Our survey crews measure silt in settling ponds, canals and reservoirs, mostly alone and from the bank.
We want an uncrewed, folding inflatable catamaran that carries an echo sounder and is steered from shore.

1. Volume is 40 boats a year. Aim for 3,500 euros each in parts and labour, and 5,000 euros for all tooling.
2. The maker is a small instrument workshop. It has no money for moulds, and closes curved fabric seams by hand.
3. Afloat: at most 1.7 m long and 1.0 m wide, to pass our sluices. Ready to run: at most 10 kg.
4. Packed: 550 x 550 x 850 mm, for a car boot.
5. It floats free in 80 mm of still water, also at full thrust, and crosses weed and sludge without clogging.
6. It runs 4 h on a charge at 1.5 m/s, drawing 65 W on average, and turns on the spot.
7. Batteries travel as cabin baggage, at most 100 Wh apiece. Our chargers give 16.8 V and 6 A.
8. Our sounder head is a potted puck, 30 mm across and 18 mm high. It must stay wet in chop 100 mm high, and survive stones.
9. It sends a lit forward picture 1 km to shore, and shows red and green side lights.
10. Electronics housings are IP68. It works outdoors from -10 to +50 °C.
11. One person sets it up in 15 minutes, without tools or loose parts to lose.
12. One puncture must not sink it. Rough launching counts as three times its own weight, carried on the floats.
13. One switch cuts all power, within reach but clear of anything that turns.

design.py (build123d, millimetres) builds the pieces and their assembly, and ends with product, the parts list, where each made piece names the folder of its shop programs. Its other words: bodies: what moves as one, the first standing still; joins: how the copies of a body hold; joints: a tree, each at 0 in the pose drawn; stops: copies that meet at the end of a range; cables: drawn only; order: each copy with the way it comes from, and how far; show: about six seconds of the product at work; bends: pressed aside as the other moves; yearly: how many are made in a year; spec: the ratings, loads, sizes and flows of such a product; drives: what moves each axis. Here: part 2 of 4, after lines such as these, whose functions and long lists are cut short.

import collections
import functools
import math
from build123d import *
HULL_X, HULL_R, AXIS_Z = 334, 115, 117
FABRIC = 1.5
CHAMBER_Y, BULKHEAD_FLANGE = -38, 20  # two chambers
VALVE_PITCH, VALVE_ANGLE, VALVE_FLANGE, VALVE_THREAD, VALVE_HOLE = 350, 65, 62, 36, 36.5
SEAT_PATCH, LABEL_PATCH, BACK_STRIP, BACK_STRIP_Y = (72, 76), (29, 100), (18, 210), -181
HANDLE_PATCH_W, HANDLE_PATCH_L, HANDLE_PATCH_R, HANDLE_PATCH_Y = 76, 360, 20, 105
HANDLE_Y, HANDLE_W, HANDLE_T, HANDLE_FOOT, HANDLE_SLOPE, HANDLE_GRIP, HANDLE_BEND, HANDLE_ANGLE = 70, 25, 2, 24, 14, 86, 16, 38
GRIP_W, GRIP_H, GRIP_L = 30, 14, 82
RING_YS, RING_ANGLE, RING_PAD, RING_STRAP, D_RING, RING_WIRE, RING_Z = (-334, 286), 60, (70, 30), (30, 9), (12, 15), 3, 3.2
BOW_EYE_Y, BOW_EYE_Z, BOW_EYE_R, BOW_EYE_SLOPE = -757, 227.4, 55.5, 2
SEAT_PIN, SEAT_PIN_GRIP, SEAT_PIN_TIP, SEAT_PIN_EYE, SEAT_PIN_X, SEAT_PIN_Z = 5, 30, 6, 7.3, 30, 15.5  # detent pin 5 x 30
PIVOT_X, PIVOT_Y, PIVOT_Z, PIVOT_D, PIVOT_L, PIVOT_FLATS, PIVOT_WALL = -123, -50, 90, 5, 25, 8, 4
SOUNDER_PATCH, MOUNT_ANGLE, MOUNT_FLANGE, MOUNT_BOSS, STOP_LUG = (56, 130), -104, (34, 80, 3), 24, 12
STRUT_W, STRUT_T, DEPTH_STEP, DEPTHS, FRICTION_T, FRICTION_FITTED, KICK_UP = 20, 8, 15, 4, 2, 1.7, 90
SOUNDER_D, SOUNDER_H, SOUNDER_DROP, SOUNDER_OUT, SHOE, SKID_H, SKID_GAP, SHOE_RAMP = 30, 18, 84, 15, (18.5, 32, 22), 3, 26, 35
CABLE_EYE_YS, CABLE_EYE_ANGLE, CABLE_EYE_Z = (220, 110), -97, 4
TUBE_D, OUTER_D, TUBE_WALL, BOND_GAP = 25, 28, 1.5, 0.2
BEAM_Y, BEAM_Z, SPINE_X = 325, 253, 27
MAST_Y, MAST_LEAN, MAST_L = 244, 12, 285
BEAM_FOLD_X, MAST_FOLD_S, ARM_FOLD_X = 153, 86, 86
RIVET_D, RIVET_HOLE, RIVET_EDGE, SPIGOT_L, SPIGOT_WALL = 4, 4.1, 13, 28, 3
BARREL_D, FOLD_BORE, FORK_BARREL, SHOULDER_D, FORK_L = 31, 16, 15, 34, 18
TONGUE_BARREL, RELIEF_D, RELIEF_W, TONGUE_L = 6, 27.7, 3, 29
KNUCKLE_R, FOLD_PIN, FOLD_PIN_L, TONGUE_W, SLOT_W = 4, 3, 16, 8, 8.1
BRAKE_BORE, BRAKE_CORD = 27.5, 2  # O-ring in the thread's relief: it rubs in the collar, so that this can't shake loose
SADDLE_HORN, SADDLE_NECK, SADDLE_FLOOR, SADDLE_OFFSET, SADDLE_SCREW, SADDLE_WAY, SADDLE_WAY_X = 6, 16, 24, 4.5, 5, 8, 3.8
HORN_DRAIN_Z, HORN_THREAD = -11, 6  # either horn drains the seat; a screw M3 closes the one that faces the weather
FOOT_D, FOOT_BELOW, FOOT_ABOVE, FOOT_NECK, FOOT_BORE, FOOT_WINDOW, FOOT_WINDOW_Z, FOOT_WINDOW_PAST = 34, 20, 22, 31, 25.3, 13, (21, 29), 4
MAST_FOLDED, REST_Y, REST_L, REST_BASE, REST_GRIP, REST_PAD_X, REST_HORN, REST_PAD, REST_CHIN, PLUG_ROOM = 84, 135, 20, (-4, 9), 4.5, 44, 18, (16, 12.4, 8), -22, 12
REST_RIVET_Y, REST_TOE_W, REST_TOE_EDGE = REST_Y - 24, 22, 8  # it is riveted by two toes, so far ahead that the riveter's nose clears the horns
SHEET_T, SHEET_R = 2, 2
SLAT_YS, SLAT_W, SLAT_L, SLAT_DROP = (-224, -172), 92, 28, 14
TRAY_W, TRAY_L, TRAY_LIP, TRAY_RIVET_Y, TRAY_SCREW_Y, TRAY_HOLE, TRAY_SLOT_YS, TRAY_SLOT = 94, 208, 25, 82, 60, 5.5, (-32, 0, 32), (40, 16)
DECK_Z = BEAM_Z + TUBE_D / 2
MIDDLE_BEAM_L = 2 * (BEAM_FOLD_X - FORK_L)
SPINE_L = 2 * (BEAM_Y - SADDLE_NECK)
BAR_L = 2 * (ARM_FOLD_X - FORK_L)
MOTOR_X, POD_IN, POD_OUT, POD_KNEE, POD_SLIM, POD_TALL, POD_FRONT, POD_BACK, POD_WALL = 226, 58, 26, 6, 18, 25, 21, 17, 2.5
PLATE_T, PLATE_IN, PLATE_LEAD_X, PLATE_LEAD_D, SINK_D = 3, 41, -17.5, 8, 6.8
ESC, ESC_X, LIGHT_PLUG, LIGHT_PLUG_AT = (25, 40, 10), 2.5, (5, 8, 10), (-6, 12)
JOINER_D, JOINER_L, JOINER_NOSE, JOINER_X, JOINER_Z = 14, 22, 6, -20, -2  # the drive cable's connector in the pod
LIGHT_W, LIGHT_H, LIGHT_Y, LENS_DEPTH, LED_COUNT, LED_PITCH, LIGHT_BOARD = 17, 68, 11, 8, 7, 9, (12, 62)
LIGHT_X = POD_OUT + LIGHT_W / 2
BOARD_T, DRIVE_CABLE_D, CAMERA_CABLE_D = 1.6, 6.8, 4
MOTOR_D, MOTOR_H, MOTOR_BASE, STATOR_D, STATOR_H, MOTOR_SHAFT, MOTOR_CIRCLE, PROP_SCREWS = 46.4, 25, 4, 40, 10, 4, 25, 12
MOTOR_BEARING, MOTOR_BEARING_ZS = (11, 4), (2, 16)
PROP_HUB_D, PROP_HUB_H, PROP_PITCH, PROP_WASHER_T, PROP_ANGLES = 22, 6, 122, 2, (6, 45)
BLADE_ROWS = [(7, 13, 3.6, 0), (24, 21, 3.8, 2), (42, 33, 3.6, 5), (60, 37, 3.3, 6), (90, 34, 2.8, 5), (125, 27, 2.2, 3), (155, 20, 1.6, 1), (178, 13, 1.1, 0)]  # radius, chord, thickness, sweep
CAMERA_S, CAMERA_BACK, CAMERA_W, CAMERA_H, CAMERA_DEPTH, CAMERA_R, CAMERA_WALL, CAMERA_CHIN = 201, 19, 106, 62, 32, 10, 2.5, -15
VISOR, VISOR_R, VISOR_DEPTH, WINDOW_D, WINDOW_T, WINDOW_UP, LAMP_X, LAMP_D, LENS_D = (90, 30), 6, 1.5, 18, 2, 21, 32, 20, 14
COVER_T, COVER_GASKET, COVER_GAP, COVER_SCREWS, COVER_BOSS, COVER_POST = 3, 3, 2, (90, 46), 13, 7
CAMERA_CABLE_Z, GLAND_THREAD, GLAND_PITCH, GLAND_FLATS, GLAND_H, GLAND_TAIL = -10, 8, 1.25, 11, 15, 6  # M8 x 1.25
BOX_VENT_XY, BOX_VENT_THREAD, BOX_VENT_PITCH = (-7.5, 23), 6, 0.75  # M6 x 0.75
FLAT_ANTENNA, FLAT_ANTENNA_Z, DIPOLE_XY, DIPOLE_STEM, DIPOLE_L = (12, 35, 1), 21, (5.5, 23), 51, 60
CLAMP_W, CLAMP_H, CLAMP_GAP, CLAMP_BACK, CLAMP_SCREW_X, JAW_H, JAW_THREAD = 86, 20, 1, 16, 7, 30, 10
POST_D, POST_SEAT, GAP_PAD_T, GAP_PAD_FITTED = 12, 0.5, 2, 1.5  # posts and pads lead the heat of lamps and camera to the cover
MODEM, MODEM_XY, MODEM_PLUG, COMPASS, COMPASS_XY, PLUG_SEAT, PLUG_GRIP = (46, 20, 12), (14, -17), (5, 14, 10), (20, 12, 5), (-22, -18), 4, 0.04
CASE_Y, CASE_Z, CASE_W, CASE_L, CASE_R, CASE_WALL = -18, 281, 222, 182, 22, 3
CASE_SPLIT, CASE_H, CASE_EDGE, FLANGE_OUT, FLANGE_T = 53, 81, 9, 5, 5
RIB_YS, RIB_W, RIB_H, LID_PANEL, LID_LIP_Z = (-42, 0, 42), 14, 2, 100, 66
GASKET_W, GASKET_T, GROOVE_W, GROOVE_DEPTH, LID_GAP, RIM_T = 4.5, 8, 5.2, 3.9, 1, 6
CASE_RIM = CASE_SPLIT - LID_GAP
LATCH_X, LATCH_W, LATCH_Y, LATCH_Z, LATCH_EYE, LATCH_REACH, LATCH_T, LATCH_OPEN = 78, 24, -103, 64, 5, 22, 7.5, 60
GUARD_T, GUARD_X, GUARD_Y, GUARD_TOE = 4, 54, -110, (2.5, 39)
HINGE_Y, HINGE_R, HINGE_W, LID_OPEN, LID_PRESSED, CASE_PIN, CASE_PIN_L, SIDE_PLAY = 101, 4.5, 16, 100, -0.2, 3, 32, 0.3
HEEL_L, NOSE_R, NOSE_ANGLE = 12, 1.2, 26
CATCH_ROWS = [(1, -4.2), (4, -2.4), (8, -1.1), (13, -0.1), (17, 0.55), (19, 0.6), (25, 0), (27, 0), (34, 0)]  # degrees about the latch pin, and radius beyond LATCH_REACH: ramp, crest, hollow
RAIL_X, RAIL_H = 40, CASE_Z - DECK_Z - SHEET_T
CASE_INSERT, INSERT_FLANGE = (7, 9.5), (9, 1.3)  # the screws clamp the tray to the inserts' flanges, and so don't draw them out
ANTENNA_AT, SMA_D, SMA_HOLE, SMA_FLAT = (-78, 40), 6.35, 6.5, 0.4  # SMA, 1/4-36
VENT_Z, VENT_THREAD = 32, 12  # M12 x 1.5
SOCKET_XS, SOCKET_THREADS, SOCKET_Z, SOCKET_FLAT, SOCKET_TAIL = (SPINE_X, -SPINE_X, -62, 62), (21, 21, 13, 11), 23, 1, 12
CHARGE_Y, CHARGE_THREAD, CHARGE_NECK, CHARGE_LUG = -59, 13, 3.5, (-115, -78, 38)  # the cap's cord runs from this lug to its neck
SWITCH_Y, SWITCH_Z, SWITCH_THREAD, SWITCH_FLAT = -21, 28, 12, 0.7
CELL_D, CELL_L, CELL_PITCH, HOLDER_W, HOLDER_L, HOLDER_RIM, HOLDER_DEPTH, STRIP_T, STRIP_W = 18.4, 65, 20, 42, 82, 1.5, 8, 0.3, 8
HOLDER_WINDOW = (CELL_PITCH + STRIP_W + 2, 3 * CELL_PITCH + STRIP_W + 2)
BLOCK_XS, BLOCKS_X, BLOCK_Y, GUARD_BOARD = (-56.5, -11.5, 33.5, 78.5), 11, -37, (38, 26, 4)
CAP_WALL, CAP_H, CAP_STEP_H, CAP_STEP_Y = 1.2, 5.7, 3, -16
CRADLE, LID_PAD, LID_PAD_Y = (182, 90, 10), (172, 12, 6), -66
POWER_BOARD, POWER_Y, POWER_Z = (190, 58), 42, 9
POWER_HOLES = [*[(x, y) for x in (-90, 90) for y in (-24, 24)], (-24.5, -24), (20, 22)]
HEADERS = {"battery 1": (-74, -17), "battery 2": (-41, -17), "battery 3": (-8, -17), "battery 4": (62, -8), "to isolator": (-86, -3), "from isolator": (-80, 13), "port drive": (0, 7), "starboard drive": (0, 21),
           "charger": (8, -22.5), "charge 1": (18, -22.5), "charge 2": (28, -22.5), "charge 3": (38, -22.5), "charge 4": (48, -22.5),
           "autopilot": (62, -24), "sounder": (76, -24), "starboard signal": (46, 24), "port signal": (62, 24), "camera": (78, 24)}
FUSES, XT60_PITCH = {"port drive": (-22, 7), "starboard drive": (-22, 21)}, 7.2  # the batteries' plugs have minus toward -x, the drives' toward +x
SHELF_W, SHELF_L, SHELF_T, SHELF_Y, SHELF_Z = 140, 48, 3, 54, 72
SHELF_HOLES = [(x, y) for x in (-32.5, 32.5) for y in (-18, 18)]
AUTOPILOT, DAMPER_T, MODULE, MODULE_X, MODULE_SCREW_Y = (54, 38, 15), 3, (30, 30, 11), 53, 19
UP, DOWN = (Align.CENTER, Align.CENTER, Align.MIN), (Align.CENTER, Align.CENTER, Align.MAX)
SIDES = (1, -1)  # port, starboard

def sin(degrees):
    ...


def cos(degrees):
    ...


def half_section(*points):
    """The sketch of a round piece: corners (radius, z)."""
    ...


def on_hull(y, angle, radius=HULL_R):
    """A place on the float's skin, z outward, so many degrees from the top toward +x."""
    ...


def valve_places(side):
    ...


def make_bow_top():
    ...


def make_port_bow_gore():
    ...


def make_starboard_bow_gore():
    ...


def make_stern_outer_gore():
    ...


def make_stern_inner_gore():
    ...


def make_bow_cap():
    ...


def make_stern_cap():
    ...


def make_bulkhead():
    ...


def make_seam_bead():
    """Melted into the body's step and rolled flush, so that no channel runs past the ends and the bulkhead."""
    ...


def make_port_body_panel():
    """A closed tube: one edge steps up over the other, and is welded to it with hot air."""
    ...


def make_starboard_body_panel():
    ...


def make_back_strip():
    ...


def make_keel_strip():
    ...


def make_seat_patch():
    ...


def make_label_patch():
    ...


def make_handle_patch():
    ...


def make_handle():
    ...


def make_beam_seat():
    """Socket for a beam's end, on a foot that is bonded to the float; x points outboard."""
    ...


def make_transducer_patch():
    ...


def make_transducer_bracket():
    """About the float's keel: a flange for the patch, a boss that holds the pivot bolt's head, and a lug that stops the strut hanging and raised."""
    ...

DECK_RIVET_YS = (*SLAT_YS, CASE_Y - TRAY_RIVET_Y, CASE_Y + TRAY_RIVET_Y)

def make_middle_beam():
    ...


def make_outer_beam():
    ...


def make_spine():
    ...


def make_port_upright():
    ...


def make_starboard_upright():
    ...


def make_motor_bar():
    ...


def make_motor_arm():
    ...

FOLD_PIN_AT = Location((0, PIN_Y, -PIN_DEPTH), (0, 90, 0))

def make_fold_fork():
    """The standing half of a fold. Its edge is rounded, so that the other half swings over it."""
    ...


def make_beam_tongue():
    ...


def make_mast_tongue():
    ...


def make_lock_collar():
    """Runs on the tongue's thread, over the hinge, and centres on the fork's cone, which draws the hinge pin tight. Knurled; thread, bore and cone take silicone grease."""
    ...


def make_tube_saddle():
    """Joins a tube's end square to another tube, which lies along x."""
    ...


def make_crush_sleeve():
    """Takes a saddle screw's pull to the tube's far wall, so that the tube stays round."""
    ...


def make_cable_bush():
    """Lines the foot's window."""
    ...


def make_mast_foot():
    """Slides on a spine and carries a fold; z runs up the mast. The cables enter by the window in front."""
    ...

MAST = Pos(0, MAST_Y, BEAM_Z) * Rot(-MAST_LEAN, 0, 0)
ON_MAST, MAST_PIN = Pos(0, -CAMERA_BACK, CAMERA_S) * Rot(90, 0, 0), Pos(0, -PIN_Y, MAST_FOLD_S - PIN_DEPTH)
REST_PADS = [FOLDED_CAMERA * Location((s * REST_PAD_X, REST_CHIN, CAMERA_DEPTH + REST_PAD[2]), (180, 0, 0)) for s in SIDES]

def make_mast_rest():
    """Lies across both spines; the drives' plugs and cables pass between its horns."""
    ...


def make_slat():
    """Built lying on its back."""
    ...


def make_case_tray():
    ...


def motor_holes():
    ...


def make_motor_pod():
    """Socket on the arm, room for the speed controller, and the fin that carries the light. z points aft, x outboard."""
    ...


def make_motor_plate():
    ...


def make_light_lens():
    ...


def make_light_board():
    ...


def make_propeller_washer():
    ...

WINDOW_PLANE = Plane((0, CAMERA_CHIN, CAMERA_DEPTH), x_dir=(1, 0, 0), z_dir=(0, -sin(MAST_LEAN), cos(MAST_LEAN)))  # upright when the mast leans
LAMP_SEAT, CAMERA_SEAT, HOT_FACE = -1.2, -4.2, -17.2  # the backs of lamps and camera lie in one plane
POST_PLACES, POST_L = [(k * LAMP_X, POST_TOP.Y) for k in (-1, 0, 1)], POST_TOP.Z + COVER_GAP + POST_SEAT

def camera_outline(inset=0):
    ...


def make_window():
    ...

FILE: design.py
def make_camera_cover():
    """Aluminium: a stiff jaw of the clamp, and the way of the box's heat into the uprights."""
    with BuildPart() as cover:
        extrude(Plane.XY.offset(-COVER_GAP) * camera_outline(), -COVER_T)
        with Locations((0, 0, -COVER_GAP - 1)):
            Box(CLAMP_W, JAW_H, CAMERA_BACK - CLAMP_GAP - COVER_GAP - 1, align=DOWN)
        with Locations(*[Location((s * SPINE_X, 0, -CAMERA_BACK), (90, 0, 0)) for s in SIDES]):
            Cylinder(TUBE_D / 2, CAMERA_H, mode=Mode.SUBTRACT)
        with GridLocations(*COVER_SCREWS, 2, 2):
            Hole(1.7)
        for place, d in (((-SPINE_X, CAMERA_CABLE_Z), GLAND_THREAD), (BOX_VENT_XY, BOX_VENT_THREAD), (DIPOLE_XY, SMA_HOLE)):
            with Locations(place):
                Hole(d / 2)
        with Locations(*[(s * CLAMP_SCREW_X, 0, CLAMP_GAP - CAMERA_BACK) for s in SIDES]):
            Cylinder(2, JAW_THREAD, align=UP, mode=Mode.SUBTRACT)  # M4
            Cylinder(1.65, JAW_THREAD + 2, align=UP, mode=Mode.SUBTRACT)
        with Locations(*[(x, y, -COVER_GAP) for x, y in POST_PLACES]):
            Cylinder(POST_D / 2 + 0.1, POST_SEAT, align=DOWN, mode=Mode.SUBTRACT)
    return cover.part


def make_heat_post():
    with BuildPart() as post:
        Cylinder(POST_D / 2, POST_L + POST_D, align=UP)
        split(bisect_by=Plane((0, 0, POST_L), z_dir=WINDOW_PLANE.z_dir), keep=Keep.BOTTOM)
    return post.part


def make_camera_clamp():
    """Lies behind both uprights; z runs along them, and y points aft from their axes."""
    with BuildPart() as clamp:
        with BuildSketch():
            with Locations((0, CLAMP_GAP)):
                Rectangle(CLAMP_W, CLAMP_BACK - CLAMP_GAP, align=(Align.CENTER, Align.MIN))
            with GridLocations(2 * SPINE_X, 0, 2, 1):
                Circle(TUBE_D / 2, mode=Mode.SUBTRACT)
        extrude(amount=CLAMP_H / 2, both=True)
        chamfer(clamp.edges().filter_by(Axis.Z).group_by(Axis.Y)[-1], 4)
        with Locations(Plane.XZ):
            with GridLocations(2 * CLAMP_SCREW_X, 0, 2, 1):
                Hole(2.25)
    return clamp.part


def case_outline(grow=0, z=0):
    with BuildSketch(Plane.XY.offset(z)) as outline:
        RectangleRounded(CASE_W + 2 * grow, CASE_L + 2 * grow, CASE_R + grow)
    return outline.sketch


def case_body(grow, low, high, rounded):
    """A block of the case's outline, with its bottom (0) or top (-1) edge rounded."""
    with BuildPart() as block:
        extrude(case_outline(grow, low), high - low)
        fillet(block.faces().sort_by(Axis.Z)[rounded].edges(), CASE_EDGE + grow)
    return block.part


def case_ribs(low, high, rounded):
    with BuildPart() as ribs:
        with Locations(*[(0, y) for y in RIB_YS]):
            Box(2 * CASE_W, RIB_W, 3 * CASE_H)
        add(case_body(RIB_H, low, high, rounded), mode=Mode.INTERSECT)
    return ribs.part


def seal_ring(width, z):
    with BuildSketch(Plane.XY.offset(z)) as ring:
        middle = (FLANGE_OUT - CASE_WALL) / 2
        add(case_outline(middle + width / 2))
        add(case_outline(middle - width / 2), mode=Mode.SUBTRACT)
    return ring.sketch


GUARD_XS = [s * (LATCH_X + t * (LATCH_W / 2 + SIDE_PLAY + GUARD_T / 2)) for s in SIDES for t in SIDES]
GUARDS = [*[(x, GUARD_Y) for x in GUARD_XS], *[(s * GUARD_X, -CASE_L / 2 - FLANGE_OUT - 3) for s in SIDES]]  # x, and how far forward
KNUCKLE_W = (CASE_PIN_L - HINGE_W) / 2
KNUCKLE_XS = [s * (LATCH_X + t * (HINGE_W / 2 + SIDE_PLAY + KNUCKLE_W / 2)) for s in SIDES for t in SIDES]
ON_FRONT = Location((0, -CASE_L / 2, VENT_Z), (90, 0, 0))
ON_SIDE = Location((-CASE_W / 2, SWITCH_Y, SWITCH_Z), (0, -90, 0))
ON_BACK = [Location((x, CASE_L / 2, SOCKET_Z), (-90, 0, 0)) for x in SOCKET_XS]
CHARGE_AT = Location((-CASE_W / 2, CHARGE_Y, SWITCH_Z), (0, -90, 0))


def flatted(d, flat):
    """A circle with one flat, so deep."""
    with BuildSketch() as section:
        Circle(d / 2)
        with Locations((0, d / 2 - flat)):
            Rectangle(d, d, align=(Align.CENTER, Align.MIN), mode=Mode.SUBTRACT)
    return section.sketch


def about_pin(radius, angle):
    """A point below a latch's pin, so many degrees toward the case."""
    return radius * sin(angle), -radius * cos(angle)


def make_case_base():
    front, back, under = -CASE_L / 2, CASE_L / 2, CASE_RIM - RIM_T
    catch, (toe, toe_z) = [about_pin(LATCH_REACH + rise, angle) for angle, rise in CATCH_ROWS], GUARD_TOE
    with BuildPart() as base:
        add(case_body(0, 0, CASE_RIM, 0))
        add(case_ribs(-RIB_H, CASE_RIM, 0))
        extrude(case_outline(FLANGE_OUT, under), RIM_T)
        for x, reach in GUARDS:
            with BuildSketch(Plane.YZ.offset(x)):
                Polygon((front + 2, CASE_RIM), (reach + toe, CASE_RIM), (reach + toe, toe_z + toe), (reach, toe_z), (reach, 30), (front + 2, 12), align=None)
            extrude(amount=GUARD_T / 2, both=True)
        for s in SIDES:  # catches: a ramp draws the lid down, and past its crest the gasket keeps the latch's nose in the hollow
            with BuildSketch(Plane.YZ.offset(s * LATCH_X)):
                with Locations((LATCH_Y, LATCH_Z)):
                    Polygon(*catch, (catch[-1][0], CASE_RIM - LATCH_Z), (catch[0][0], CASE_RIM - LATCH_Z), align=None)
            extrude(amount=LATCH_W / 2 + 1, both=True)
        for x in KNUCKLE_XS:
            with BuildSketch(Plane.YZ.offset(x)):
                Polygon((back - 2, CASE_RIM), (back - 2, 34), (HINGE_Y + HINGE_R, under), (HINGE_Y + HINGE_R, CASE_SPLIT), (HINGE_Y, CASE_RIM), align=None)
                with Locations((HINGE_Y, CASE_SPLIT)):
                    Circle(HINGE_R)
                    Circle(CASE_PIN / 2, mode=Mode.SUBTRACT)
            extrude(amount=KNUCKLE_W / 2, both=True)
        with Locations(*[(s * LATCH_X, back + FLANGE_OUT - 4, CASE_RIM) for s in SIDES]):
            Box(HINGE_W + 2, 8, HEEL_L + 1, align=DOWN)  # the open lid's heels bear here
        with BuildSketch(Plane.XZ.offset(-CHARGE_LUG[1])):  # lug for the charging cap's cord
            with Locations((CHARGE_LUG[0], CHARGE_LUG[2])):
                Circle(4)
                Rectangle(10, 8, align=(Align.MIN, Align.CENTER))
                Circle(1.6, mode=Mode.SUBTRACT)
        extrude(amount=2, both=True)
        with Locations((0, 0, 1)):
            with GridLocations(2 * RAIL_X, 0, 2, 1):
                Box(4, CASE_L - 2 * CASE_EDGE - 4, RAIL_H + 1, align=DOWN)
            with GridLocations(0, 2 * TRAY_SCREW_Y, 1, 2):
                Cylinder(7, RAIL_H + 1, align=DOWN)
        add(case_body(-CASE_WALL, CASE_WALL, CASE_SPLIT + 10, 0), mode=Mode.SUBTRACT)
        extrude(seal_ring(GROOVE_W, CASE_RIM), -GROOVE_DEPTH, mode=Mode.SUBTRACT)
        with Locations(*[(x, POWER_Y + y, POWER_Z) for x, y in POWER_HOLES]):
            Cylinder(4.5, POWER_Z - 1, align=DOWN)
            Hole(2, 6.5)
        with Locations(*[(0, s * TRAY_SCREW_Y, -RAIL_H) for s in SIDES]):
            Cylinder(CASE_INSERT[0] / 2, CASE_INSERT[1] + 1.5, align=UP, mode=Mode.SUBTRACT)
            Cylinder(INSERT_FLANGE[0] / 2 + 0.1, INSERT_FLANGE[1], align=UP, mode=Mode.SUBTRACT)
        with Locations(ON_FRONT):
            Cylinder(VENT_THREAD / 2 + 0.2, 3 * CASE_WALL, mode=Mode.SUBTRACT)
        for place, thread, flat in ((ON_SIDE, SWITCH_THREAD, SWITCH_FLAT), (CHARGE_AT, CHARGE_THREAD, SOCKET_FLAT), *[(at, d, SOCKET_FLAT) for at, d in zip(ON_BACK, SOCKET_THREADS)]):
            extrude(place * flatted(thread + 0.4, flat), 1.5 * CASE_WALL, both=True, mode=Mode.SUBTRACT)
    return base.part


def make_case_lid():
    front, back, over = -CASE_L / 2, CASE_L / 2, CASE_SPLIT + FLANGE_T
    with BuildPart() as lid:
        add(case_ribs(CASE_SPLIT, CASE_H + RIB_H, -1))
        with Locations((0, 0, CASE_H)):
            Box(LID_PANEL, RIB_W + 2, 10, mode=Mode.SUBTRACT)  # flat for the maker's plate
        add(case_body(0, CASE_SPLIT, CASE_H, -1))
        extrude(case_outline(FLANGE_OUT, CASE_SPLIT), FLANGE_T)
        for x, reach in GUARDS:
            with BuildSketch(Plane.YZ.offset(x)):
                Polygon((front + 2, CASE_SPLIT), (front + 6, CASE_H - 2), (front + 3, CASE_H - 2), (reach, LATCH_Z + 3), (reach, CASE_SPLIT), align=None)
                if x in GUARD_XS:
                    with Locations((LATCH_Y, LATCH_Z)):
                        Circle(CASE_PIN / 2, mode=Mode.SUBTRACT)
            extrude(amount=GUARD_T / 2, both=True)
        for s in SIDES:
            with BuildSketch(Plane.YZ.offset(s * LATCH_X)):
                Polygon((back - 2, CASE_SPLIT), (HINGE_Y, CASE_SPLIT), (HINGE_Y, CASE_SPLIT + HINGE_R), (back - 2, over + 8), align=None)
                with Locations((HINGE_Y, CASE_SPLIT)):
                    Circle(HINGE_R)
                    Polygon((0, 0), (back + FLANGE_OUT - HINGE_Y, -5), (back + FLANGE_OUT - HINGE_Y, -HEEL_L), (0, -HEEL_L), (HINGE_R - 0.2, -1), align=None, rotation=LID_OPEN)  # heel
                    Circle(CASE_PIN / 2 + 0.15, mode=Mode.SUBTRACT)
            extrude(amount=HINGE_W / 2, both=True)
        with Locations((*ANTENNA_AT, CASE_H + RIB_H)):
            Cylinder(11, RIB_H + 1, align=DOWN)
        extrude(Pos(*ANTENNA_AT, CASE_H) * flatted(SMA_D + 0.2, SMA_FLAT), 5, both=True, mode=Mode.SUBTRACT)
        with Locations((0, front, LID_LIP_Z)):
            Box(2 * GUARD_X, 2 * FLANGE_OUT, RIB_H)  # lip between the guards
        add(case_body(-CASE_WALL, CASE_SPLIT - 10, CASE_H - CASE_WALL, -1), mode=Mode.SUBTRACT)
        with Locations(*[(x, SHELF_Y + y, SHELF_Z) for x, y in SHELF_HOLES]):
            Cylinder(4.5, CASE_H - SHELF_Z - 1, align=UP)
            Cylinder(2, 6, align=UP, mode=Mode.SUBTRACT)
    return lid.part


def make_case_latch():
    """About its pin: a heel that stops it when open, a stiff hook whose nose rides over the catch's crest as the gasket gives, and a finger tab."""
    root, nose = LATCH_REACH + 9, about_pin(LATCH_REACH + NOSE_R, NOSE_ANGLE)
    with BuildPart() as latch:
        with BuildSketch(Plane.YZ):
            Polygon((0, 0), (0, -root), (7, 3 - root), about_pin(LATCH_REACH + 3 * NOSE_R, NOSE_ANGLE - 0.5), nose, align=None)
            Circle(LATCH_REACH + 1, mode=Mode.SUBTRACT)
            with Locations(nose):
                Circle(NOSE_R)
            Polygon((-LATCH_EYE, 0), (-LATCH_T, -8), (-LATCH_T, -26), (-12, -36), (-9.5, -37.5), (0, -root), (0, 0), align=None)
            Circle(LATCH_EYE)
            Polygon((0, -2), (9, 3.58), (9, LATCH_EYE), (0, LATCH_EYE), align=None)
            Circle(CASE_PIN / 2 + 0.15, mode=Mode.SUBTRACT)
        extrude(amount=LATCH_W / 2, both=True)
    return latch.part


def make_lid_gasket():
    """Drawn at its free thickness, and placed in the middle of the room that it is squeezed into."""
    with BuildPart() as gasket:
        extrude(seal_ring(GASKET_W, 0), GASKET_T)
    return gasket.part


CELL_PLACES = [(s * CELL_PITCH / 2, (row - 1.5) * CELL_PITCH, row % 2 == 0) for row in range(4) for s in SIDES]  # x, y, plus upward


def make_cell_holder():
    with BuildPart() as holder:
        with BuildSketch(Plane.XY.offset(-HOLDER_RIM)):
            RectangleRounded(HOLDER_W, HOLDER_L, 5)
        extrude(amount=HOLDER_RIM + HOLDER_DEPTH)
        with Locations(*[(x, y) for x, y, _ in CELL_PLACES]):
            Cylinder(CELL_D / 2 + 0.15, HOLDER_DEPTH, align=UP, mode=Mode.SUBTRACT)
        Box(*HOLDER_WINDOW, HOLDER_RIM, align=DOWN, mode=Mode.SUBTRACT)
        with GridLocations(0, CELL_PITCH, 1, 3):
            Hole(3)  # for the balancing leads
    return holder.part


def make_block_sole():
    """Closes the lower holder's window over the live strips."""
    with BuildPart() as sole:
        with BuildSketch():
            RectangleRounded(*[size - 0.4 for size in HOLDER_WINDOW], 0.5)
        extrude(amount=HOLDER_RIM - STRIP_T)
    return sole.part


def make_block_cap():
    """Covers the upper strips and the protection board. The lid's pad bears on its step; the leads' notch is filled with silicone."""
    with BuildPart() as cap:
        for inset, mode in ((0, Mode.ADD), (CAP_WALL, Mode.SUBTRACT)):
            with BuildSketch():
                RectangleRounded(HOLDER_W - 2 * inset, HOLDER_L - 2 * inset, 5 - inset)
            extrude(amount=CAP_STEP_H - inset, mode=mode)
            with BuildSketch():
                RectangleRounded(HOLDER_W - 2 * inset, HOLDER_L - 2 * inset, 5 - inset)
                split(bisect_by=Plane.XZ.offset(-CAP_STEP_Y - inset), keep=Keep.BOTTOM)
            extrude(amount=CAP_H - inset, mode=mode)
        with Locations((0, HOLDER_L / 2)):
            Box(24, 4 * CAP_WALL, CAP_H - CAP_WALL, align=UP, mode=Mode.SUBTRACT)
    return cap.part


def cell_strip(rows):
    with BuildPart() as strip:
        with BuildSketch():
            RectangleRounded(CELL_PITCH + STRIP_W, (rows - 1) * CELL_PITCH + STRIP_W, 2)
        extrude(amount=STRIP_T)
    return strip.part


def make_link_strip():
    return cell_strip(2)


def make_end_strip():
    return cell_strip(1)


def make_battery_cradle():
    with BuildPart() as cradle:
        with BuildSketch():
            with Locations((BLOCKS_X, 0)):
                RectangleRounded(*CRADLE[:2], 6)
            with Locations(*[(x, 0) for x in BLOCK_XS]):
                RectangleRounded(HOLDER_W, HOLDER_L, 5, mode=Mode.SUBTRACT)
        extrude(amount=CRADLE[2])
    return cradle.part


def pad(width, length, thickness):
    with BuildPart() as piece:
        with BuildSketch():
            RectangleRounded(width, length, 3)
        extrude(amount=thickness)
    return piece.part


def make_lid_pad():
    return pad(*LID_PAD)


def make_damping_pad():
    return pad(*AUTOPILOT[:2], DAMPER_T)


def make_power_board():
    with BuildPart() as board:
        add(pad(*POWER_BOARD, BOARD_T))
        with Locations(*POWER_HOLES):
            Hole(1.6)
        with Locations(*FUSES.values()):
            Hole(1.2)  # for the fuse holders' pegs
        with Locations(HEADERS["to isolator"], HEADERS["from isolator"]):
            Hole(2.15)  # under the M4 terminals
    return board.part


MODULE_SCREWS = [(s * MODULE_X, t * MODULE_SCREW_Y) for s in SIDES for t in SIDES]


def make_instrument_shelf():
    with BuildPart() as shelf:
        with BuildSketch():
            RectangleRounded(SHELF_W, SHELF_L, 4)
            SlotOverall(AUTOPILOT[0] - 16, 20, mode=Mode.SUBTRACT)
            with Locations(*SHELF_HOLES):
                Circle(1.7, mode=Mode.SUBTRACT)
            with Locations(*MODULE_SCREWS):
                Circle(1.5, mode=Mode.SUBTRACT)  # M3
        extrude(amount=SHELF_T)
    return shelf.part


# ================================================================ bought parts
def screw(d, length, button=True):
    """ISO 7380 button head or ISO 4762 cap screw."""
    with BuildPart() as piece:
        if button:
            revolve(half_section((0, 0), (0.95 * d, 0), (0.95 * d, 0.1 * d), (0.75 * d, 0.35 * d), (0.4 * d, 0.55 * d), (0, 0.55 * d)), Axis.Z)
        else:
            Cylinder({3: 5.5, 4: 7, 5: 8.5}[d] / 2, d, align=UP)
        with BuildSketch(piece.faces().sort_by(Axis.Z)[-1]):
            RegularPolygon(0.3 * d if button else 0.4 * d, 6, major_radius=False)
        extrude(amount=-0.35 * d, mode=Mode.SUBTRACT)
        Cylinder(d / 2, length, align=DOWN)
    return piece.part


def make_motor_screw():
    """ISO 10642 M3 x 6."""
    with BuildPart() as piece:
        revolve(half_section((0, 0), (3.36, 0), (1.5, -1.86), (1.5, -6), (0, -6)), Axis.Z)
        with BuildSketch():
            RegularPolygon(1, 6, major_radius=False)
        extrude(amount=-1.3, mode=Mode.SUBTRACT)
    return piece.part


def ring(outer, inner, height, align=UP):
    with BuildPart() as piece:
        Cylinder(outer / 2, height, align=align)
        Cylinder(inner / 2, height, align=align, mode=Mode.SUBTRACT)
    return piece.part


def o_ring(bore, cord):
    with BuildPart() as piece:
        Torus((bore + cord) / 2, cord / 2)
    return piece.part


def insert(d, length):
    return ring(d + 1, d, length, DOWN)


def make_case_insert():
    r, (flange, seat) = CASE_INSERT[0] / 2, INSERT_FLANGE
    return round_part((2.5, 0), (flange / 2, 0), (flange / 2, -seat), (r, -seat), (r, -CASE_INSERT[1]), (2.5, -CASE_INSERT[1]))


def hexagon(flats, height):
    with BuildPart() as piece:
        with BuildSketch():
            RegularPolygon(flats / 2, 6, major_radius=False)
        extrude(amount=height)
    return piece.part


def nut(flats, thread, height):
    with BuildPart() as piece:
        add(hexagon(flats, height))
        Hole(thread / 2)
    return piece.part


def make_pivot_bolt():
    """ISO 4017."""
    with BuildPart() as bolt:
        add(hexagon(PIVOT_FLATS, 0.7 * PIVOT_D))
        Cylinder(PIVOT_D / 2, PIVOT_L, align=DOWN)
    return bolt.part


def make_pivot_nut():
    """ISO 7040, with its nylon ring."""
    with BuildPart() as piece:
        add(hexagon(PIVOT_FLATS, 4.7))
        with Locations((0, 0, 4.7)):
            Cone(3.75, 3.2, 1.5, align=UP)
        Hole(PIVOT_D / 2)
    return piece.part


def round_part(*corners):
    with BuildPart() as piece:
        revolve(half_section(*corners), Axis.Z)
    return piece.part


def dowel(d, length):
    return round_part((0, 0), (0.4 * d, 0), (d / 2, 0.1 * d), (d / 2, length - 0.1 * d), (0.4 * d, length), (0, length))


def make_spring_pin():
    """ISO 8752, drawn as fitted."""
    with BuildPart() as pin:
        Cylinder(CASE_PIN / 2, CASE_PIN_L, align=UP)
        chamfer(pin.edges().filter_by(GeomType.CIRCLE), 0.6, 0.3)
        Hole(CASE_PIN / 2 - 0.6)
        Box(0.36, CASE_PIN, CASE_PIN_L, align=(Align.CENTER, Align.MAX, Align.MIN), mode=Mode.SUBTRACT)
    return pin.part


def make_lead_grommet():
    r = PLATE_LEAD_D / 2
    return round_part((r - 0.9, -1), (r + 1, -1), (r + 1, 0), (r - 0.05, 0), (r - 0.05, PLATE_T), (r - 0.9, PLATE_T))


def blind_rivet(grip):
    """Dome head, drawn as set."""
    r = RIVET_D / 2
    return round_part((0, 1.2), (1.2, 1.2), (1.2, 1.7), (2.8, 1.35), (4.2, 0.6), (4.2, 0), (r, 0), (r, -grip), (2.9, -grip - 1.2), (2.2, -grip - 3.5), (0, -grip - 4))


def make_seat_pin():
    """Detent pin; a cord takes the place of its ring."""
    r, tip = SEAT_PIN / 2, -SEAT_PIN_GRIP - SEAT_PIN_TIP
    with BuildPart() as pin:
        revolve(half_section((0, 10), (r - 0.5, 10), (r, 9.5), (r, 2), (4, 2), (4, 0), (r, 0), (r, tip + 0.75), (r - 0.75, tip), (0, tip)), Axis.Z)
        with Locations((-4, 0, 2), (4, 0, 2)):
            Box(SEAT_PIN, 2 * SEAT_PIN, 8, align=UP, mode=Mode.SUBTRACT)
        with Locations(Location((0, 0, SEAT_PIN_EYE), (0, 90, 0))):
            Hole(1.2)
        with Locations((r - 0.55, 0, -SEAT_PIN_GRIP - 1)):
            Sphere(1)
    return pin.part


def under_skin(radius):
    """The float's axis, seen from a place on its skin."""
    return Location((0, 0, -radius), (90, 0, 0))


def make_valve():
    """Push valve with its bayonet cap on."""
    flange, thread = VALVE_FLANGE / 2, VALVE_THREAD / 2
    with BuildPart() as valve:
        revolve(half_section((0, 3.5), (20, 3.5), (21, 2), (22, 2), (23, 3.5), (flange - 3, 2.5), (flange, 0.5), (flange, -5), (0, -5)), Axis.Z)
        with Locations(under_skin(HULL_R)):
            Cylinder(HULL_R, 2 * VALVE_FLANGE, mode=Mode.SUBTRACT)
        revolve(half_section((0, 1), (thread, 1), (thread, -22), (thread - 3, -22), (thread - 3, -4), (0, -4)), Axis.Z)
        with BuildSketch(Plane.XY.offset(3.5)):
            SlotOverall(34, 6)
        extrude(amount=4)
    return valve.part


def make_valve_nut():
    with BuildPart() as piece:
        revolve(half_section((VALVE_THREAD / 2, 0), (VALVE_THREAD / 2, -16), (22, -16), (22, -8), (28, -7), (28, 0)), Axis.Z)
        with Locations(under_skin(HULL_R)):
            Cylinder(HULL_R - FABRIC, 2 * VALVE_FLANGE, mode=Mode.INTERSECT)
    return piece.part


def lashing_eye(skin_r, height):
    with BuildPart() as eye:
        with Locations((0, 0, -2)):
            Cylinder(9, 3.5, align=UP)
        with Locations(Location((0, 0, height), (90, 0, 0))):
            Torus(4.5, 1.6)
        with Locations(under_skin(skin_r)):
            Cylinder(skin_r, 30, mode=Mode.SUBTRACT)
    return eye.part


def make_handle_grip():
    with BuildPart() as grip:
        with BuildSketch(Plane.XZ):
            SlotOverall(GRIP_W, GRIP_H)
        extrude(amount=GRIP_L / 2, both=True)
        fillet(grip.edges().filter_by(Plane.XZ), 1.5)
        Box(HANDLE_W, GRIP_L, HANDLE_T, mode=Mode.SUBTRACT)
    return grip.part


def make_ring_pad():
    """Pad with the strap that holds a D-ring's bar; x runs down the float's side."""
    with BuildPart() as pad:
        for layers, outline, middle in ((1, (*RING_PAD, 12), 8), (2, (*RING_STRAP, 0.5), RING_STRAP[0] / 2)):
            with BuildPart() as layer:
                with BuildSketch():
                    with Locations((middle, 0)):
                        RectangleRounded(*outline)
                extrude(amount=15, both=True)
                with Locations(under_skin(HULL_R)):
                    Cylinder(HULL_R + layers * FABRIC, 40, mode=Mode.INTERSECT)
                    Cylinder(HULL_R, 40, mode=Mode.SUBTRACT)
        with Locations(Location((0, 0, RING_Z), (90, 0, 0))):
            Cylinder(RING_WIRE / 2 + FABRIC, RING_STRAP[1])
            Cylinder(RING_WIRE / 2 + 0.05, RING_STRAP[1], mode=Mode.SUBTRACT)
    return pad.part


def make_d_ring():
    with BuildSketch(Plane.XY.offset(RING_Z)) as middle:
        Rectangle(*D_RING, align=(Align.MAX, Align.CENTER))
        fillet(middle.vertices().group_by(Axis.X)[-1], 2)
        fillet(middle.vertices().group_by(Axis.X)[0], D_RING[1] / 2 - 0.5)
    with BuildPart() as piece:
        with BuildSketch(Plane.XZ * Pos(0, RING_Z)):
            Circle(RING_WIRE / 2)
        sweep(path=middle.sketch.wire())
    return piece.part


def make_transducer():
    return round_part((0, 0), (SOUNDER_D / 2, 0), (SOUNDER_D / 2, SOUNDER_H), (0, SOUNDER_H))

def make_motor_base():
    with BuildPart() as base:
        with BuildSketch():
            Circle(STATOR_D / 2)
            with PolarLocations(STATOR_D / 2, 4):
                Circle(6.8, mode=Mode.SUBTRACT)
            with Locations(*motor_holes()):
                Circle(1.5, mode=Mode.SUBTRACT)
        extrude(amount=MOTOR_BASE)
        Cylinder(8, MOTOR_BEARING_ZS[1] + MOTOR_BEARING[1], align=UP)  # bearing tube
        Hole(4.5)
        for z in (0, MOTOR_BEARING_ZS[1]):
            with Locations((0, 0, z)):
                Cylinder(MOTOR_BEARING[0] / 2, MOTOR_BEARING_ZS[0] + MOTOR_BEARING[1], align=UP, mode=Mode.SUBTRACT)
    return base.part


def make_motor_stator():
    with BuildPart() as stator:
        with Locations((0, 0, MOTOR_H / 2)):
            Cylinder(STATOR_D / 2, STATOR_H)
            Cylinder(STATOR_D / 2 - 1.5, STATOR_H + 5)  # the coils stand out at both ends
            with PolarLocations(0.42 * STATOR_D, 12, 15):
                Box(12, 1.6, MOTOR_H, mode=Mode.SUBTRACT)
        Hole(8)
    return stator.part


def make_motor_bell():
    top, ring_in, seat = MOTOR_H - 1, MOTOR_D / 2 - 1.2, MOTOR_BEARING_ZS[1] + MOTOR_BEARING[1]
    with BuildPart() as bell:
        revolve(half_section((0, 0.4), (MOTOR_SHAFT / 2, 0.4), (MOTOR_SHAFT / 2, 1.3), (1.6, 1.3), (1.6, 2), (MOTOR_SHAFT / 2, 2), (MOTOR_SHAFT / 2, seat), (2.8, seat), (2.8, seat + 0.5), (9, seat + 0.5), (9, top - 1.5),
                             (ring_in, top - 1.5), (ring_in, MOTOR_BASE + 1), (MOTOR_D / 2, MOTOR_BASE + 1), (MOTOR_D / 2, top - 0.6), (MOTOR_D / 2 - 0.6, top), (9, top), (9, MOTOR_H),
                             (MOTOR_SHAFT / 2, MOTOR_H), (MOTOR_SHAFT / 2, MOTOR_H + 5), (0, MOTOR_H + 5)), Axis.Z)
        with Locations((0, 0, MOTOR_H / 2)):
            with PolarLocations(STATOR_D / 2 + 1.2, 14):
                Box(1.8, 7, STATOR_H + 1)  # magnets
        with BuildSketch(Plane.XY.offset(top)):
            with PolarLocations(15, 6, 30):
                RectangleRounded(10, 8.8, 1.6)
        extrude(amount=-1.5, mode=Mode.SUBTRACT)
        with Locations(*[(s * PROP_SCREWS / 2, 0, MOTOR_H) for s in SIDES]):
            Hole(1.5, 5)
    return bell.part


def propeller(hand):
    """14 x 4.8 inch. With hand 1 it blows toward +z when it turns counter-clockwise about z."""
    with BuildPart() as blade:
        for r, chord, thick, back in BLADE_ROWS:
            angle = min(math.degrees(math.atan(PROP_PITCH / (2 * math.pi * r))), 0.55 * r)
            aft = hand * sin(angle)
            with BuildSketch(Plane((r, -hand * back, PROP_HUB_H / 2 + min(r / 16, 2)), x_dir=(0, cos(angle), -aft), z_dir=(1, 0, 0))):
                with BuildLine():
                    nose, tail = (hand * chord / 2, 0), (-hand * chord / 2, 0)
                    Spline(nose, (hand * 0.2 * chord, -0.75 * thick), tail)  # the cambered face looks forward
                    Spline(tail, (hand * 0.2 * chord, 0.25 * thick), nose)
                make_face()
        loft()
    with BuildPart() as prop:
        Cylinder(PROP_HUB_D / 2, PROP_HUB_H, align=UP)
        with PolarLocations(0, 2):
            add(blade.part)
        Hole(MOTOR_SHAFT / 2 + 0.02)
        with GridLocations(PROP_SCREWS, 0, 2, 1):
            Hole(1.6)
    return prop.part


def block(width, length, height):
    with BuildPart() as piece:
        Box(width, length, height, align=UP)
        fillet(piece.edges().filter_by(Axis.Z), min(2, length / 4))
    return piece.part


def socketed(size, plug, place):
    """A unit with the socket for a small keyed plug."""
    with BuildPart() as unit:
        add(block(*size))
        add(place * block(plug[0] - PLUG_GRIP, plug[1] - PLUG_GRIP, plug[2]), mode=Mode.SUBTRACT)
    return unit.part


def make_pod_plug():
    r = JOINER_D / 2
    return round_part((0, JOINER_NOSE), (r - 2, JOINER_NOSE), (r - 2, 0), (r, 0), (r, 8 - JOINER_L), (4, -JOINER_L), (0, -JOINER_L))


def make_pod_socket():
    r = JOINER_D / 2
    return round_part((0, JOINER_NOSE), (r - 2, JOINER_NOSE), (r - 2, 0), (r, 0), (r, JOINER_L - 2), (r - 1, JOINER_L), (0, JOINER_L))


def make_camera():
    with BuildPart() as camera:
        with Locations((0, 0, CAMERA_SEAT)):
            Box(19, 19, CAMERA_SEAT - HOT_FACE, align=DOWN)
            Cylinder(LENS_D / 2, 3.5, align=UP)
    return camera.part


def make_module():
    """A boxed instrument with two ears."""
    with BuildPart() as module:
        add(block(*MODULE))
        with BuildSketch():
            SlotCenterToCenter(2 * MODULE_SCREW_Y, 8, rotation=90)
        extrude(amount=2)
        with GridLocations(0, 2 * MODULE_SCREW_Y, 1, 2):
            Hole(1.7)
    return module.part


def make_cell():
    return round_part((0, 0), (8.8, 0), (CELL_D / 2, 0.5), (CELL_D / 2, 63.3), (8.8, 63.8), (3.3, 63.8), (3.3, CELL_L), (0, CELL_L))


def panel_socket(d):
    r = d / 2
    with BuildPart() as socket:
        revolve(half_section((0, 11), (r, 11), (r, 3), (r + 2, 3), (r + 2, 0), (r - 3, 0), (r - 3, -SOCKET_TAIL), (0, -SOCKET_TAIL)), Axis.Z)
        extrude(flatted(d, SOCKET_FLAT), -9)
    return socket.part


def plug_length(d):
    return d + 29


def cable_plug(d):
    r, end = d / 2, plug_length(d)
    return round_part((r, 3), (r + 2, 3), (r + 2, 15), (r, 16), (r, end - 12), (0.7 * r, end), (0, end), (0, 11), (r, 11))


def make_charge_cap():
    r = CHARGE_THREAD / 2
    return round_part((r, 3), (r + 2, 3), (r + 2, 13), (r + 1, 14), (CHARGE_NECK, 14), (CHARGE_NECK, 17.4), (r, 17.4), (r, 19), (0, 19), (0, 11), (r, 11))


def make_isolator():
    """Toggle switch under a rubber boot, which is its panel nut."""
    with BuildPart() as switch:
        with Locations((0, 0, -CASE_WALL)):
            Box(18, 30, 22, align=DOWN)
        extrude(flatted(SWITCH_THREAD, SWITCH_FLAT), 7, both=True)
    return switch.part


def make_isolator_boot():
    return round_part((SWITCH_THREAD / 2, 0), (9, 0), (9, 6), (5, 11), (3, 22), (0, 23), (0, 8), (SWITCH_THREAD / 2, 8))


def make_vent():
    with BuildPart() as vent:
        add(hexagon(17, 3))
        Cylinder(7.5, 6, align=UP)
        Cylinder(VENT_THREAD / 2, 7, align=DOWN)
    return vent.part


def make_box_vent():
    with BuildPart() as vent:
        add(hexagon(10, 2.5))
        Cylinder(4.5, 4.5, align=UP)
        Cylinder(BOX_VENT_THREAD / 2, 5, align=DOWN)
    return vent.part


def make_cable_gland():
    """An O-ring seals it to the cover; its dome nut closes a sleeve on the cable, which seals and anchors it."""
    r = GLAND_FLATS / 2
    with BuildPart() as gland:
        add(hexagon(GLAND_FLATS, 3))
        revolve(half_section((0, -GLAND_TAIL), (GLAND_THREAD / 2, -GLAND_TAIL), (GLAND_THREAD / 2, 6), (r, 6), (r, GLAND_H - 3), (r - 2, GLAND_H), (0, GLAND_H)), Axis.Z)
        with Locations((0, 0, 6)):
            add(hexagon(GLAND_FLATS + 0.1, 5))
        Hole(CAMERA_CABLE_D / 2)
    return gland.part


def make_dipole():
    with BuildPart() as dipole:
        revolve(half_section((SMA_D / 2, 0), (4.5, 0), (4.5, 9), (2.5, 13), (2.5, DIPOLE_STEM), (0, DIPOLE_STEM), (0, 5), (SMA_D / 2, 5)), Axis.Z)
        with Locations(Location((0, 0, DIPOLE_STEM), (90, 0, 0))):
            Cylinder(3, DIPOLE_L)
    return dipole.part


def make_rest_pad():
    foot, top, height = REST_PAD
    with BuildPart() as piece:
        Cone(foot / 2, top / 2, height, align=UP)
        fillet(piece.edges().sort_by(Axis.Z)[-1], 2.4)
    return piece.part


def make_antenna_socket():
    with BuildPart() as socket:
        add(hexagon(9, 2))
        extrude(flatted(SMA_D, SMA_FLAT), 14)
        Cylinder(2, 3, align=DOWN)
    return socket.part


def make_antenna():
    """Helical L1/L2 antenna."""
    return round_part((SMA_D / 2, 0), (4.5, 0), (4.5, 6), (9, 7), (11, 9), (11, 19), (10.3, 20), (10.3, 62), (8, 65), (0, 65), (0, 5), (SMA_D / 2, 5))


# ================================================================ places
def frame_at(origin, y_dir, z_dir):
    return Plane(origin, x_dir=Vector(y_dir).cross(Vector(z_dir)), z_dir=z_dir).location


def facing(point, direction):
    return Plane(point, z_dir=direction).location


def point(place, x=0, y=0, z=0):
    return (place * Pos(x, y, z)).position


def way(place, x=0, y=0, z=1):
    return point(place, x, y, z) - point(place)


BAR = point(MAST, z=MAST_L)
CASE = Pos(0, CASE_Y, CASE_Z)
POWER = CASE * Pos(0, POWER_Y, POWER_Z)
SHELF = CASE * Pos(0, SHELF_Y, SHELF_Z) * Rot(180, 0, 0)
CAMERA = MAST * ON_MAST
FLOATS = [Pos(s * HULL_X, 0, 0) for s in SIDES]
BEAM_YS = (-BEAM_Y, BEAM_Y)
BEAM_FOLDS = [frame_at((s * BEAM_FOLD_X, y, BEAM_Z), (0, 0, -1), (s, 0, 0)) for s in SIDES for y in BEAM_YS]
MAST_FOLDS = [MAST * Pos(s * SPINE_X, 0, MAST_FOLD_S) * Rot(0, 0, 180) for s in SIDES]  # pins in front: the mast leans on its hinge faces, and folds forward over the case
ARM_FOLDS = [frame_at(BAR + (s * ARM_FOLD_X, 0, 0), (0, 0, -1), (s, 0, 0)) for s in SIDES]
FOLDS = BEAM_FOLDS + MAST_FOLDS + ARM_FOLDS
FOLD_FRONTS = [Vector(0, -1, 0)] * 4 + [way(MAST, 0, -1, 0)] * 2 + [Vector(0, -1, 0)] * 2  # where their rivets face
FOLD_TUBES = [OUTER_D] * 4 + [TUBE_D] * 4
SPINE_SADDLES = [Plane((s * SPINE_X, y, BEAM_Z), x_dir=(-s, 0, 0), z_dir=(0, y, 0)).location for s in SIDES for y in BEAM_YS]
MAST_SADDLES = [Plane(point(MAST, s * SPINE_X, 0, MAST_L), x_dir=(s, 0, 0), z_dir=way(MAST)).location for s in SIDES]
SADDLES = SPINE_SADDLES + MAST_SADDLES
SADDLE_FRONTS = [Vector(0, 0, 1)] * 4 + [way(MAST, 0, -1, 0)] * 2
SEATS = [Pos(s * HULL_X, y, BEAM_Z) * Rot(0, 0, 90 - 90 * s) for s in SIDES for y in BEAM_YS]
PODS = [Plane(BAR + (s * MOTOR_X, 0, 0), x_dir=(s, 0, 0), z_dir=(0, 1, 0)).location for s in SIDES]
MOTORS = [pod * Pos(0, 0, POD_BACK + PLATE_T) for pod in PODS]
ROTORS = [motor * Rot(0, 0, -s * angle) for motor, s, angle in zip(MOTORS, SIDES, PROP_ANGLES)]
LIGHTS = [pod * Pos(LIGHT_X, 0, LIGHT_Y) * Rot(0, 180, 0) for pod in PODS]
VALVES = [at * valve for at, s in zip(FLOATS, SIDES) for valve in valve_places(s)]
RINGS = [at * on_hull(y, t * RING_ANGLE) * Rot(0, 0, 90 - 90 * t) for at in FLOATS for t in SIDES for y in RING_YS]
BLOCKS = [CASE * Pos(x, BLOCK_Y, CASE_WALL + HOLDER_RIM) for x in BLOCK_XS]
TOPSIDE = Pos(0, 0, CELL_L) * Rot(0, 180, 0)
ANTENNA = CASE * Pos(*ANTENNA_AT, CASE_H + RIB_H)
INSIDE = Pos(0, 0, -CASE_WALL) * Rot(180, 0, 0)
MODEM_AT, COMPASS_AT = CAMERA * Pos(*MODEM_XY, -COVER_GAP), CAMERA * Location((*COMPASS_XY, CAMERA_DEPTH - CAMERA_WALL - VISOR_DEPTH), (180, 0, 0))
MODEM_SOCKET = Location((PLUG_SEAT - MODEM[0] / 2, 1, MODEM[2] - 4), (0, -90, 0))
CONTROLLERS = [pod * Location((ESC_X, 0, POD_BACK), (180, 0, 0)) for pod in PODS]
LIGHT_SOCKET = Pos(*LIGHT_PLUG_AT, ESC[2] - PLUG_SEAT)
JOINERS = [pod * Location((JOINER_X, 0, JOINER_Z), (0, 90, 0)) for pod in PODS]
HANDLES = [at * on_hull(HANDLE_Y, 0, HULL_R + FABRIC - 0.2) for at in FLOATS]
MOUNT = FLOATS[0] * Pos(0, PIVOT_Y, 0)
PIVOT = MOUNT * Location((PIVOT_X, 0, PIVOT_Z), (0, -90, 0)) * Rot(0, 0, 90)  # z points inboard from the bracket's face
STRUT = MOUNT * Pos(PIVOT_X - FRICTION_FITTED, 0, PIVOT_Z)
STERN_TURNS = [at * on_hull(0, turn, 0) * Pos(0, 0, -AXIS_Z) for at in FLOATS for turn in (0, 180)]
DIPOLE = CAMERA * Location((*DIPOLE_XY, -COVER_GAP - COVER_T), (180, 0, 0))
CABLE_EYES = [FLOATS[0] * on_hull(y, CABLE_EYE_ANGLE) for y in CABLE_EYE_YS]

if __name__ == "__main__":
    bow_top, port_bow, starboard_bow, bow_cap = make_bow_top(), make_port_bow_gore(), make_starboard_bow_gore(), make_bow_cap()
    stern_outer, stern_inner, stern_cap = make_stern_outer_gore(), make_stern_inner_gore(), make_stern_cap()
    bulkhead, bead, back_strip, keel_strip = make_bulkhead(), make_seam_bead(), make_back_strip(), make_keel_strip()
    seat_patch, handle_patch, handle, seat, seat_pin = make_seat_patch(), make_handle_patch(), make_handle(), make_beam_seat(), make_seat_pin()
    valve, valve_nut, ring_pad, d_ring, bow_eye = make_valve(), make_valve_nut(), make_ring_pad(), make_d_ring(), lashing_eye(BOW_EYE_R, 1.5)
    grip, grip_z, cable_eye = make_handle_grip(), handle.bounding_box().max.Z - HANDLE_T / 2, lashing_eye(HULL_R, CABLE_EYE_Z)
    middle_beam, outer_beam, spine, arm, saddle, foot, slat = make_middle_beam(), make_outer_beam(), make_spine(), make_motor_arm(), make_tube_saddle(), make_mast_foot(), make_slat()
    fork, beam_tongue, mast_tongue, collar, fold_pin = make_fold_fork(), make_beam_tongue(), make_mast_tongue(), make_lock_collar(), dowel(FOLD_PIN, FOLD_PIN_L)
    sleeve, bush, grommet, brake = make_crush_sleeve(), make_cable_bush(), make_lead_grommet(), o_ring(BRAKE_BORE, BRAKE_CORD)
    tube_rivet, deck_rivet, long_rivet = blind_rivet(TUBE_WALL + SPIGOT_WALL), blind_rivet(TUBE_WALL + SHEET_T), blind_rivet(6)
    m3x4, m3x6, m3x8, m3x12, motor_screw, m4x25, m5x10, m5x35 = screw(3, 4), screw(3, 6), screw(3, 8), screw(3, 12), make_motor_screw(), screw(4, 25, False), screw(5, 10, False), screw(5, 35)
    m3_insert, m5_insert, rest_pad, sma_socket, sma_nut = insert(3, 5), make_case_insert(), make_rest_pad(), make_antenna_socket(), nut(8, SMA_D, 2)
    pod, motor_plate, lens, light_board, washer, controller = make_motor_pod(), make_motor_plate(), make_light_lens(), make_light_board(), make_propeller_washer(), socketed(ESC, LIGHT_PLUG, LIGHT_SOCKET)
    pod_plug, pod_socket, light_plug = make_pod_plug(), make_pod_socket(), block(*LIGHT_PLUG)
    motor_base, stator, bell, bearing, circlip = make_motor_base(), make_motor_stator(), make_motor_bell(), ring(MOTOR_BEARING[0], MOTOR_SHAFT + 0.04, MOTOR_BEARING[1]), ring(7, 3.2, 0.6)
    lamp, window, flat_antenna = round_part((0, HOT_FACE), (LAMP_D / 2, HOT_FACE), (LAMP_D / 2, LAMP_SEAT), (0, LAMP_SEAT)), make_window(), block(*FLAT_ANTENNA)
    heat_post, gap_pad = make_heat_post(), round_part((0, 0), (POST_D / 2, 0), (POST_D / 2, GAP_PAD_T), (0, GAP_PAD_T))
    latch, case_pin, block_sole, block_cap = make_case_latch(), make_spring_pin(), make_block_sole(), make_block_cap()
    sockets, socket_nuts, plugs = [panel_socket(d) for d in SOCKET_THREADS], [nut(d + 4, d, 4) for d in SOCKET_THREADS], [cable_plug(d) for d in SOCKET_THREADS]
    cell, holder, link_strip, end_strip, guard, module = make_cell(), make_cell_holder(), make_link_strip(), make_end_strip(), block(*GUARD_BOARD), make_module()

    assembly = Compound(children=[
        *[Plane((-MIDDLE_BEAM_L / 2, y, BEAM_Z), x_dir=(0, y, 0), z_dir=(1, 0, 0)).location * middle_beam for y in BEAM_YS],  # Middle beam
        *[Plane((s * SPINE_X, -SPINE_L / 2, BEAM_Z), x_dir=(0, 0, 1), z_dir=(0, 1, 0)).location * spine for s in SIDES],  # Spine
        *[at * saddle for at in SADDLES],  # Tube saddle
        *[at * Pos(-SADDLE_OFFSET, 0, TUBE_D / 2) * sleeve for at in SADDLES],  # Crush sleeve
        *[at * Pos(-SADDLE_OFFSET, 0, TUBE_D / 2) * m5x35 for at in SADDLES],  # Saddle screw, thread lock
        *[facing(point(at, z=-SADDLE_NECK - RIVET_EDGE) + out * (TUBE_D / 2), out) * tube_rivet for at, out in zip(SADDLES, SADDLE_FRONTS)],  # Saddle rivet
        *[facing(point(at, z=HORN_DRAIN_Z) + out * (TUBE_D / 2), out) * m3x4 for at, out in zip(SADDLES, SADDLE_FRONTS)],  # Horn screw, thread lock
        *[MAST * Pos(s * SPINE_X, 0, 0) * foot for s in SIDES],  # Mast foot
        *[MAST * Pos(s * SPINE_X, 0, 0) * bush for s in SIDES],  # Cable bush
        *[facing((s * SPINE_X + t * FOOT_D / 2, MAST_Y, BEAM_Z), (t, 0, 0)) * long_rivet for s in SIDES for t in SIDES],  # Foot rivet
        *[Location((0, y, DECK_Z + SHEET_T), (180, 0, 0)) * slat for y in SLAT_YS],  # Slat
        Pos(0, CASE_Y, DECK_Z) * make_case_tray(),  # Case tray-1
        *[Pos(s * SPINE_X, y, DECK_Z + SHEET_T) * deck_rivet for y in DECK_RIVET_YS for s in SIDES],  # Deck rivet
        Pos(0, REST_Y, DECK_Z) * make_mast_rest(),  # Mast rest-1
        *[Pos(s * SPINE_X, REST_RIVET_Y, DECK_Z + REST_GRIP) * long_rivet for s in SIDES],  # Rest rivet
        *[at * rest_pad for at in REST_PADS],  # Rest pad
        *[at * fork for at in FOLDS],  # Fold fork
        *[at * beam_tongue for at in BEAM_FOLDS],  # Beam tongue
        *[at * mast_tongue for at in MAST_FOLDS + ARM_FOLDS],  # Mast tongue
        *[at * FOLD_PIN_AT * Pos(0, 0, -FOLD_PIN_L / 2) * fold_pin for at in FOLDS],  # Fold pin
        *[at * Pos(0, 0, -FORK_BARREL) * collar for at in FOLDS],  # Lock collar
        *[at * Pos(0, 0, TONGUE_BARREL + RELIEF_W / 2) * brake for at in FOLDS],  # Friction ring
        *[facing(point(at, z=-FORK_L - RIVET_EDGE) + out * (TUBE_D / 2), out) * tube_rivet for at, out in zip(FOLDS, FOLD_FRONTS)],  # Fork rivet
        *[facing(point(at, z=TONGUE_L + RIVET_EDGE) + out * (d / 2), out) * tube_rivet for at, out, d in zip(FOLDS, FOLD_FRONTS, FOLD_TUBES)],  # Tongue rivet
        *[facing(point(at, z=z) + (0, d / 2, 0), (0, 1, 0)) * tube_rivet for z, d in ((TONGUE_L + RIVET_EDGE, OUTER_D), (-FORK_L - RIVET_EDGE, TUBE_D)) for at in BEAM_FOLDS],  # Beam rivet
        *[at * Pos(0, 0, TONGUE_L) * outer_beam for at in BEAM_FOLDS],  # Outer beam
        MAST * Pos(SPINE_X, 0, MAST_FOLD_S + TONGUE_L) * make_port_upright(),  # Port upright-1
        MAST * Pos(-SPINE_X, 0, MAST_FOLD_S + TONGUE_L) * make_starboard_upright(),  # Starboard upright-1
        Plane(BAR + (BAR_L / 2, 0, 0), x_dir=way(MAST), z_dir=(-1, 0, 0)).location * make_motor_bar(),  # Motor bar-1
        *[Plane(point(at, z=TONGUE_L), x_dir=(0, -1, 0), z_dir=way(at)).location * arm for at in ARM_FOLDS],  # Motor arm

        FLOATS[0] * on_hull(0, 0, 0) * make_port_body_panel(),  # Port body panel-1
        FLOATS[1] * on_hull(0, 0, 0) * make_starboard_body_panel(),  # Starboard body panel-1
        *[at * on_hull(0, 0, 0) * Rot(0, 0, 90 - 90 * s) * bead for at, s in zip(FLOATS, SIDES)],  # Seam bead
        *[at * bow_top for at in FLOATS],  # Bow top
        *[at * port_bow for at in FLOATS],  # Port bow gore
        *[at * starboard_bow for at in FLOATS],  # Starboard bow gore
        *[at * stern_outer for at in STERN_TURNS],  # Stern outer gore
        *[at * stern_inner for at in STERN_TURNS],  # Stern inner gore
        *[at * bow_cap for at in FLOATS],  # Bow cap
        *[at * stern_cap for at in FLOATS],  # Stern cap
        *[at * Location((0, CHAMBER_Y + BULKHEAD_FLANGE / 2, AXIS_Z), (90, 0, 0)) * bulkhead for at in FLOATS],  # Bulkhead
        *[at * on_hull(0, 180, 0) * keel_strip for at in FLOATS],  # Keel strip
        *[at * on_hull(BACK_STRIP_Y, 0, 0) * back_strip for at in FLOATS],  # Back strip
        *[at * on_hull(y, 0, 0) * seat_patch for at in FLOATS for y in BEAM_YS],  # Seat patch
        *[at * on_hull(HANDLE_PATCH_Y, 0, 0) * handle_patch for at in FLOATS],  # Handle patch
        *[at * handle for at in HANDLES],  # Handle
        *[at * Pos(0, 0, grip_z) * grip for at in HANDLES],  # Handle grip
        FLOATS[0] * on_hull(CHAMBER_Y, VALVE_ANGLE, 0) * make_label_patch(),  # Label patch-1
        *[at * valve for at in VALVES],  # Air valve
        *[at * valve_nut for at in VALVES],  # Valve nut
        *[at * ring_pad for at in RINGS],  # Ring pad
        *[at * d_ring for at in RINGS],  # D ring
        *[at * Location((0, BOW_EYE_Y, BOW_EYE_Z), (BOW_EYE_SLOPE, 0, 0)) * bow_eye for at in FLOATS],  # Bow eye
        *[at * seat for at in SEATS],  # Beam seat
        *[at * Pos(SEAT_PIN_X, 0, SEAT_PIN_Z) * seat_pin for at in SEATS],  # Seat pin
        MOUNT * on_hull(0, MOUNT_ANGLE, 0) * make_transducer_patch(),  # Transducer patch-1
        MOUNT * make_transducer_bracket(),  # Transducer bracket-1
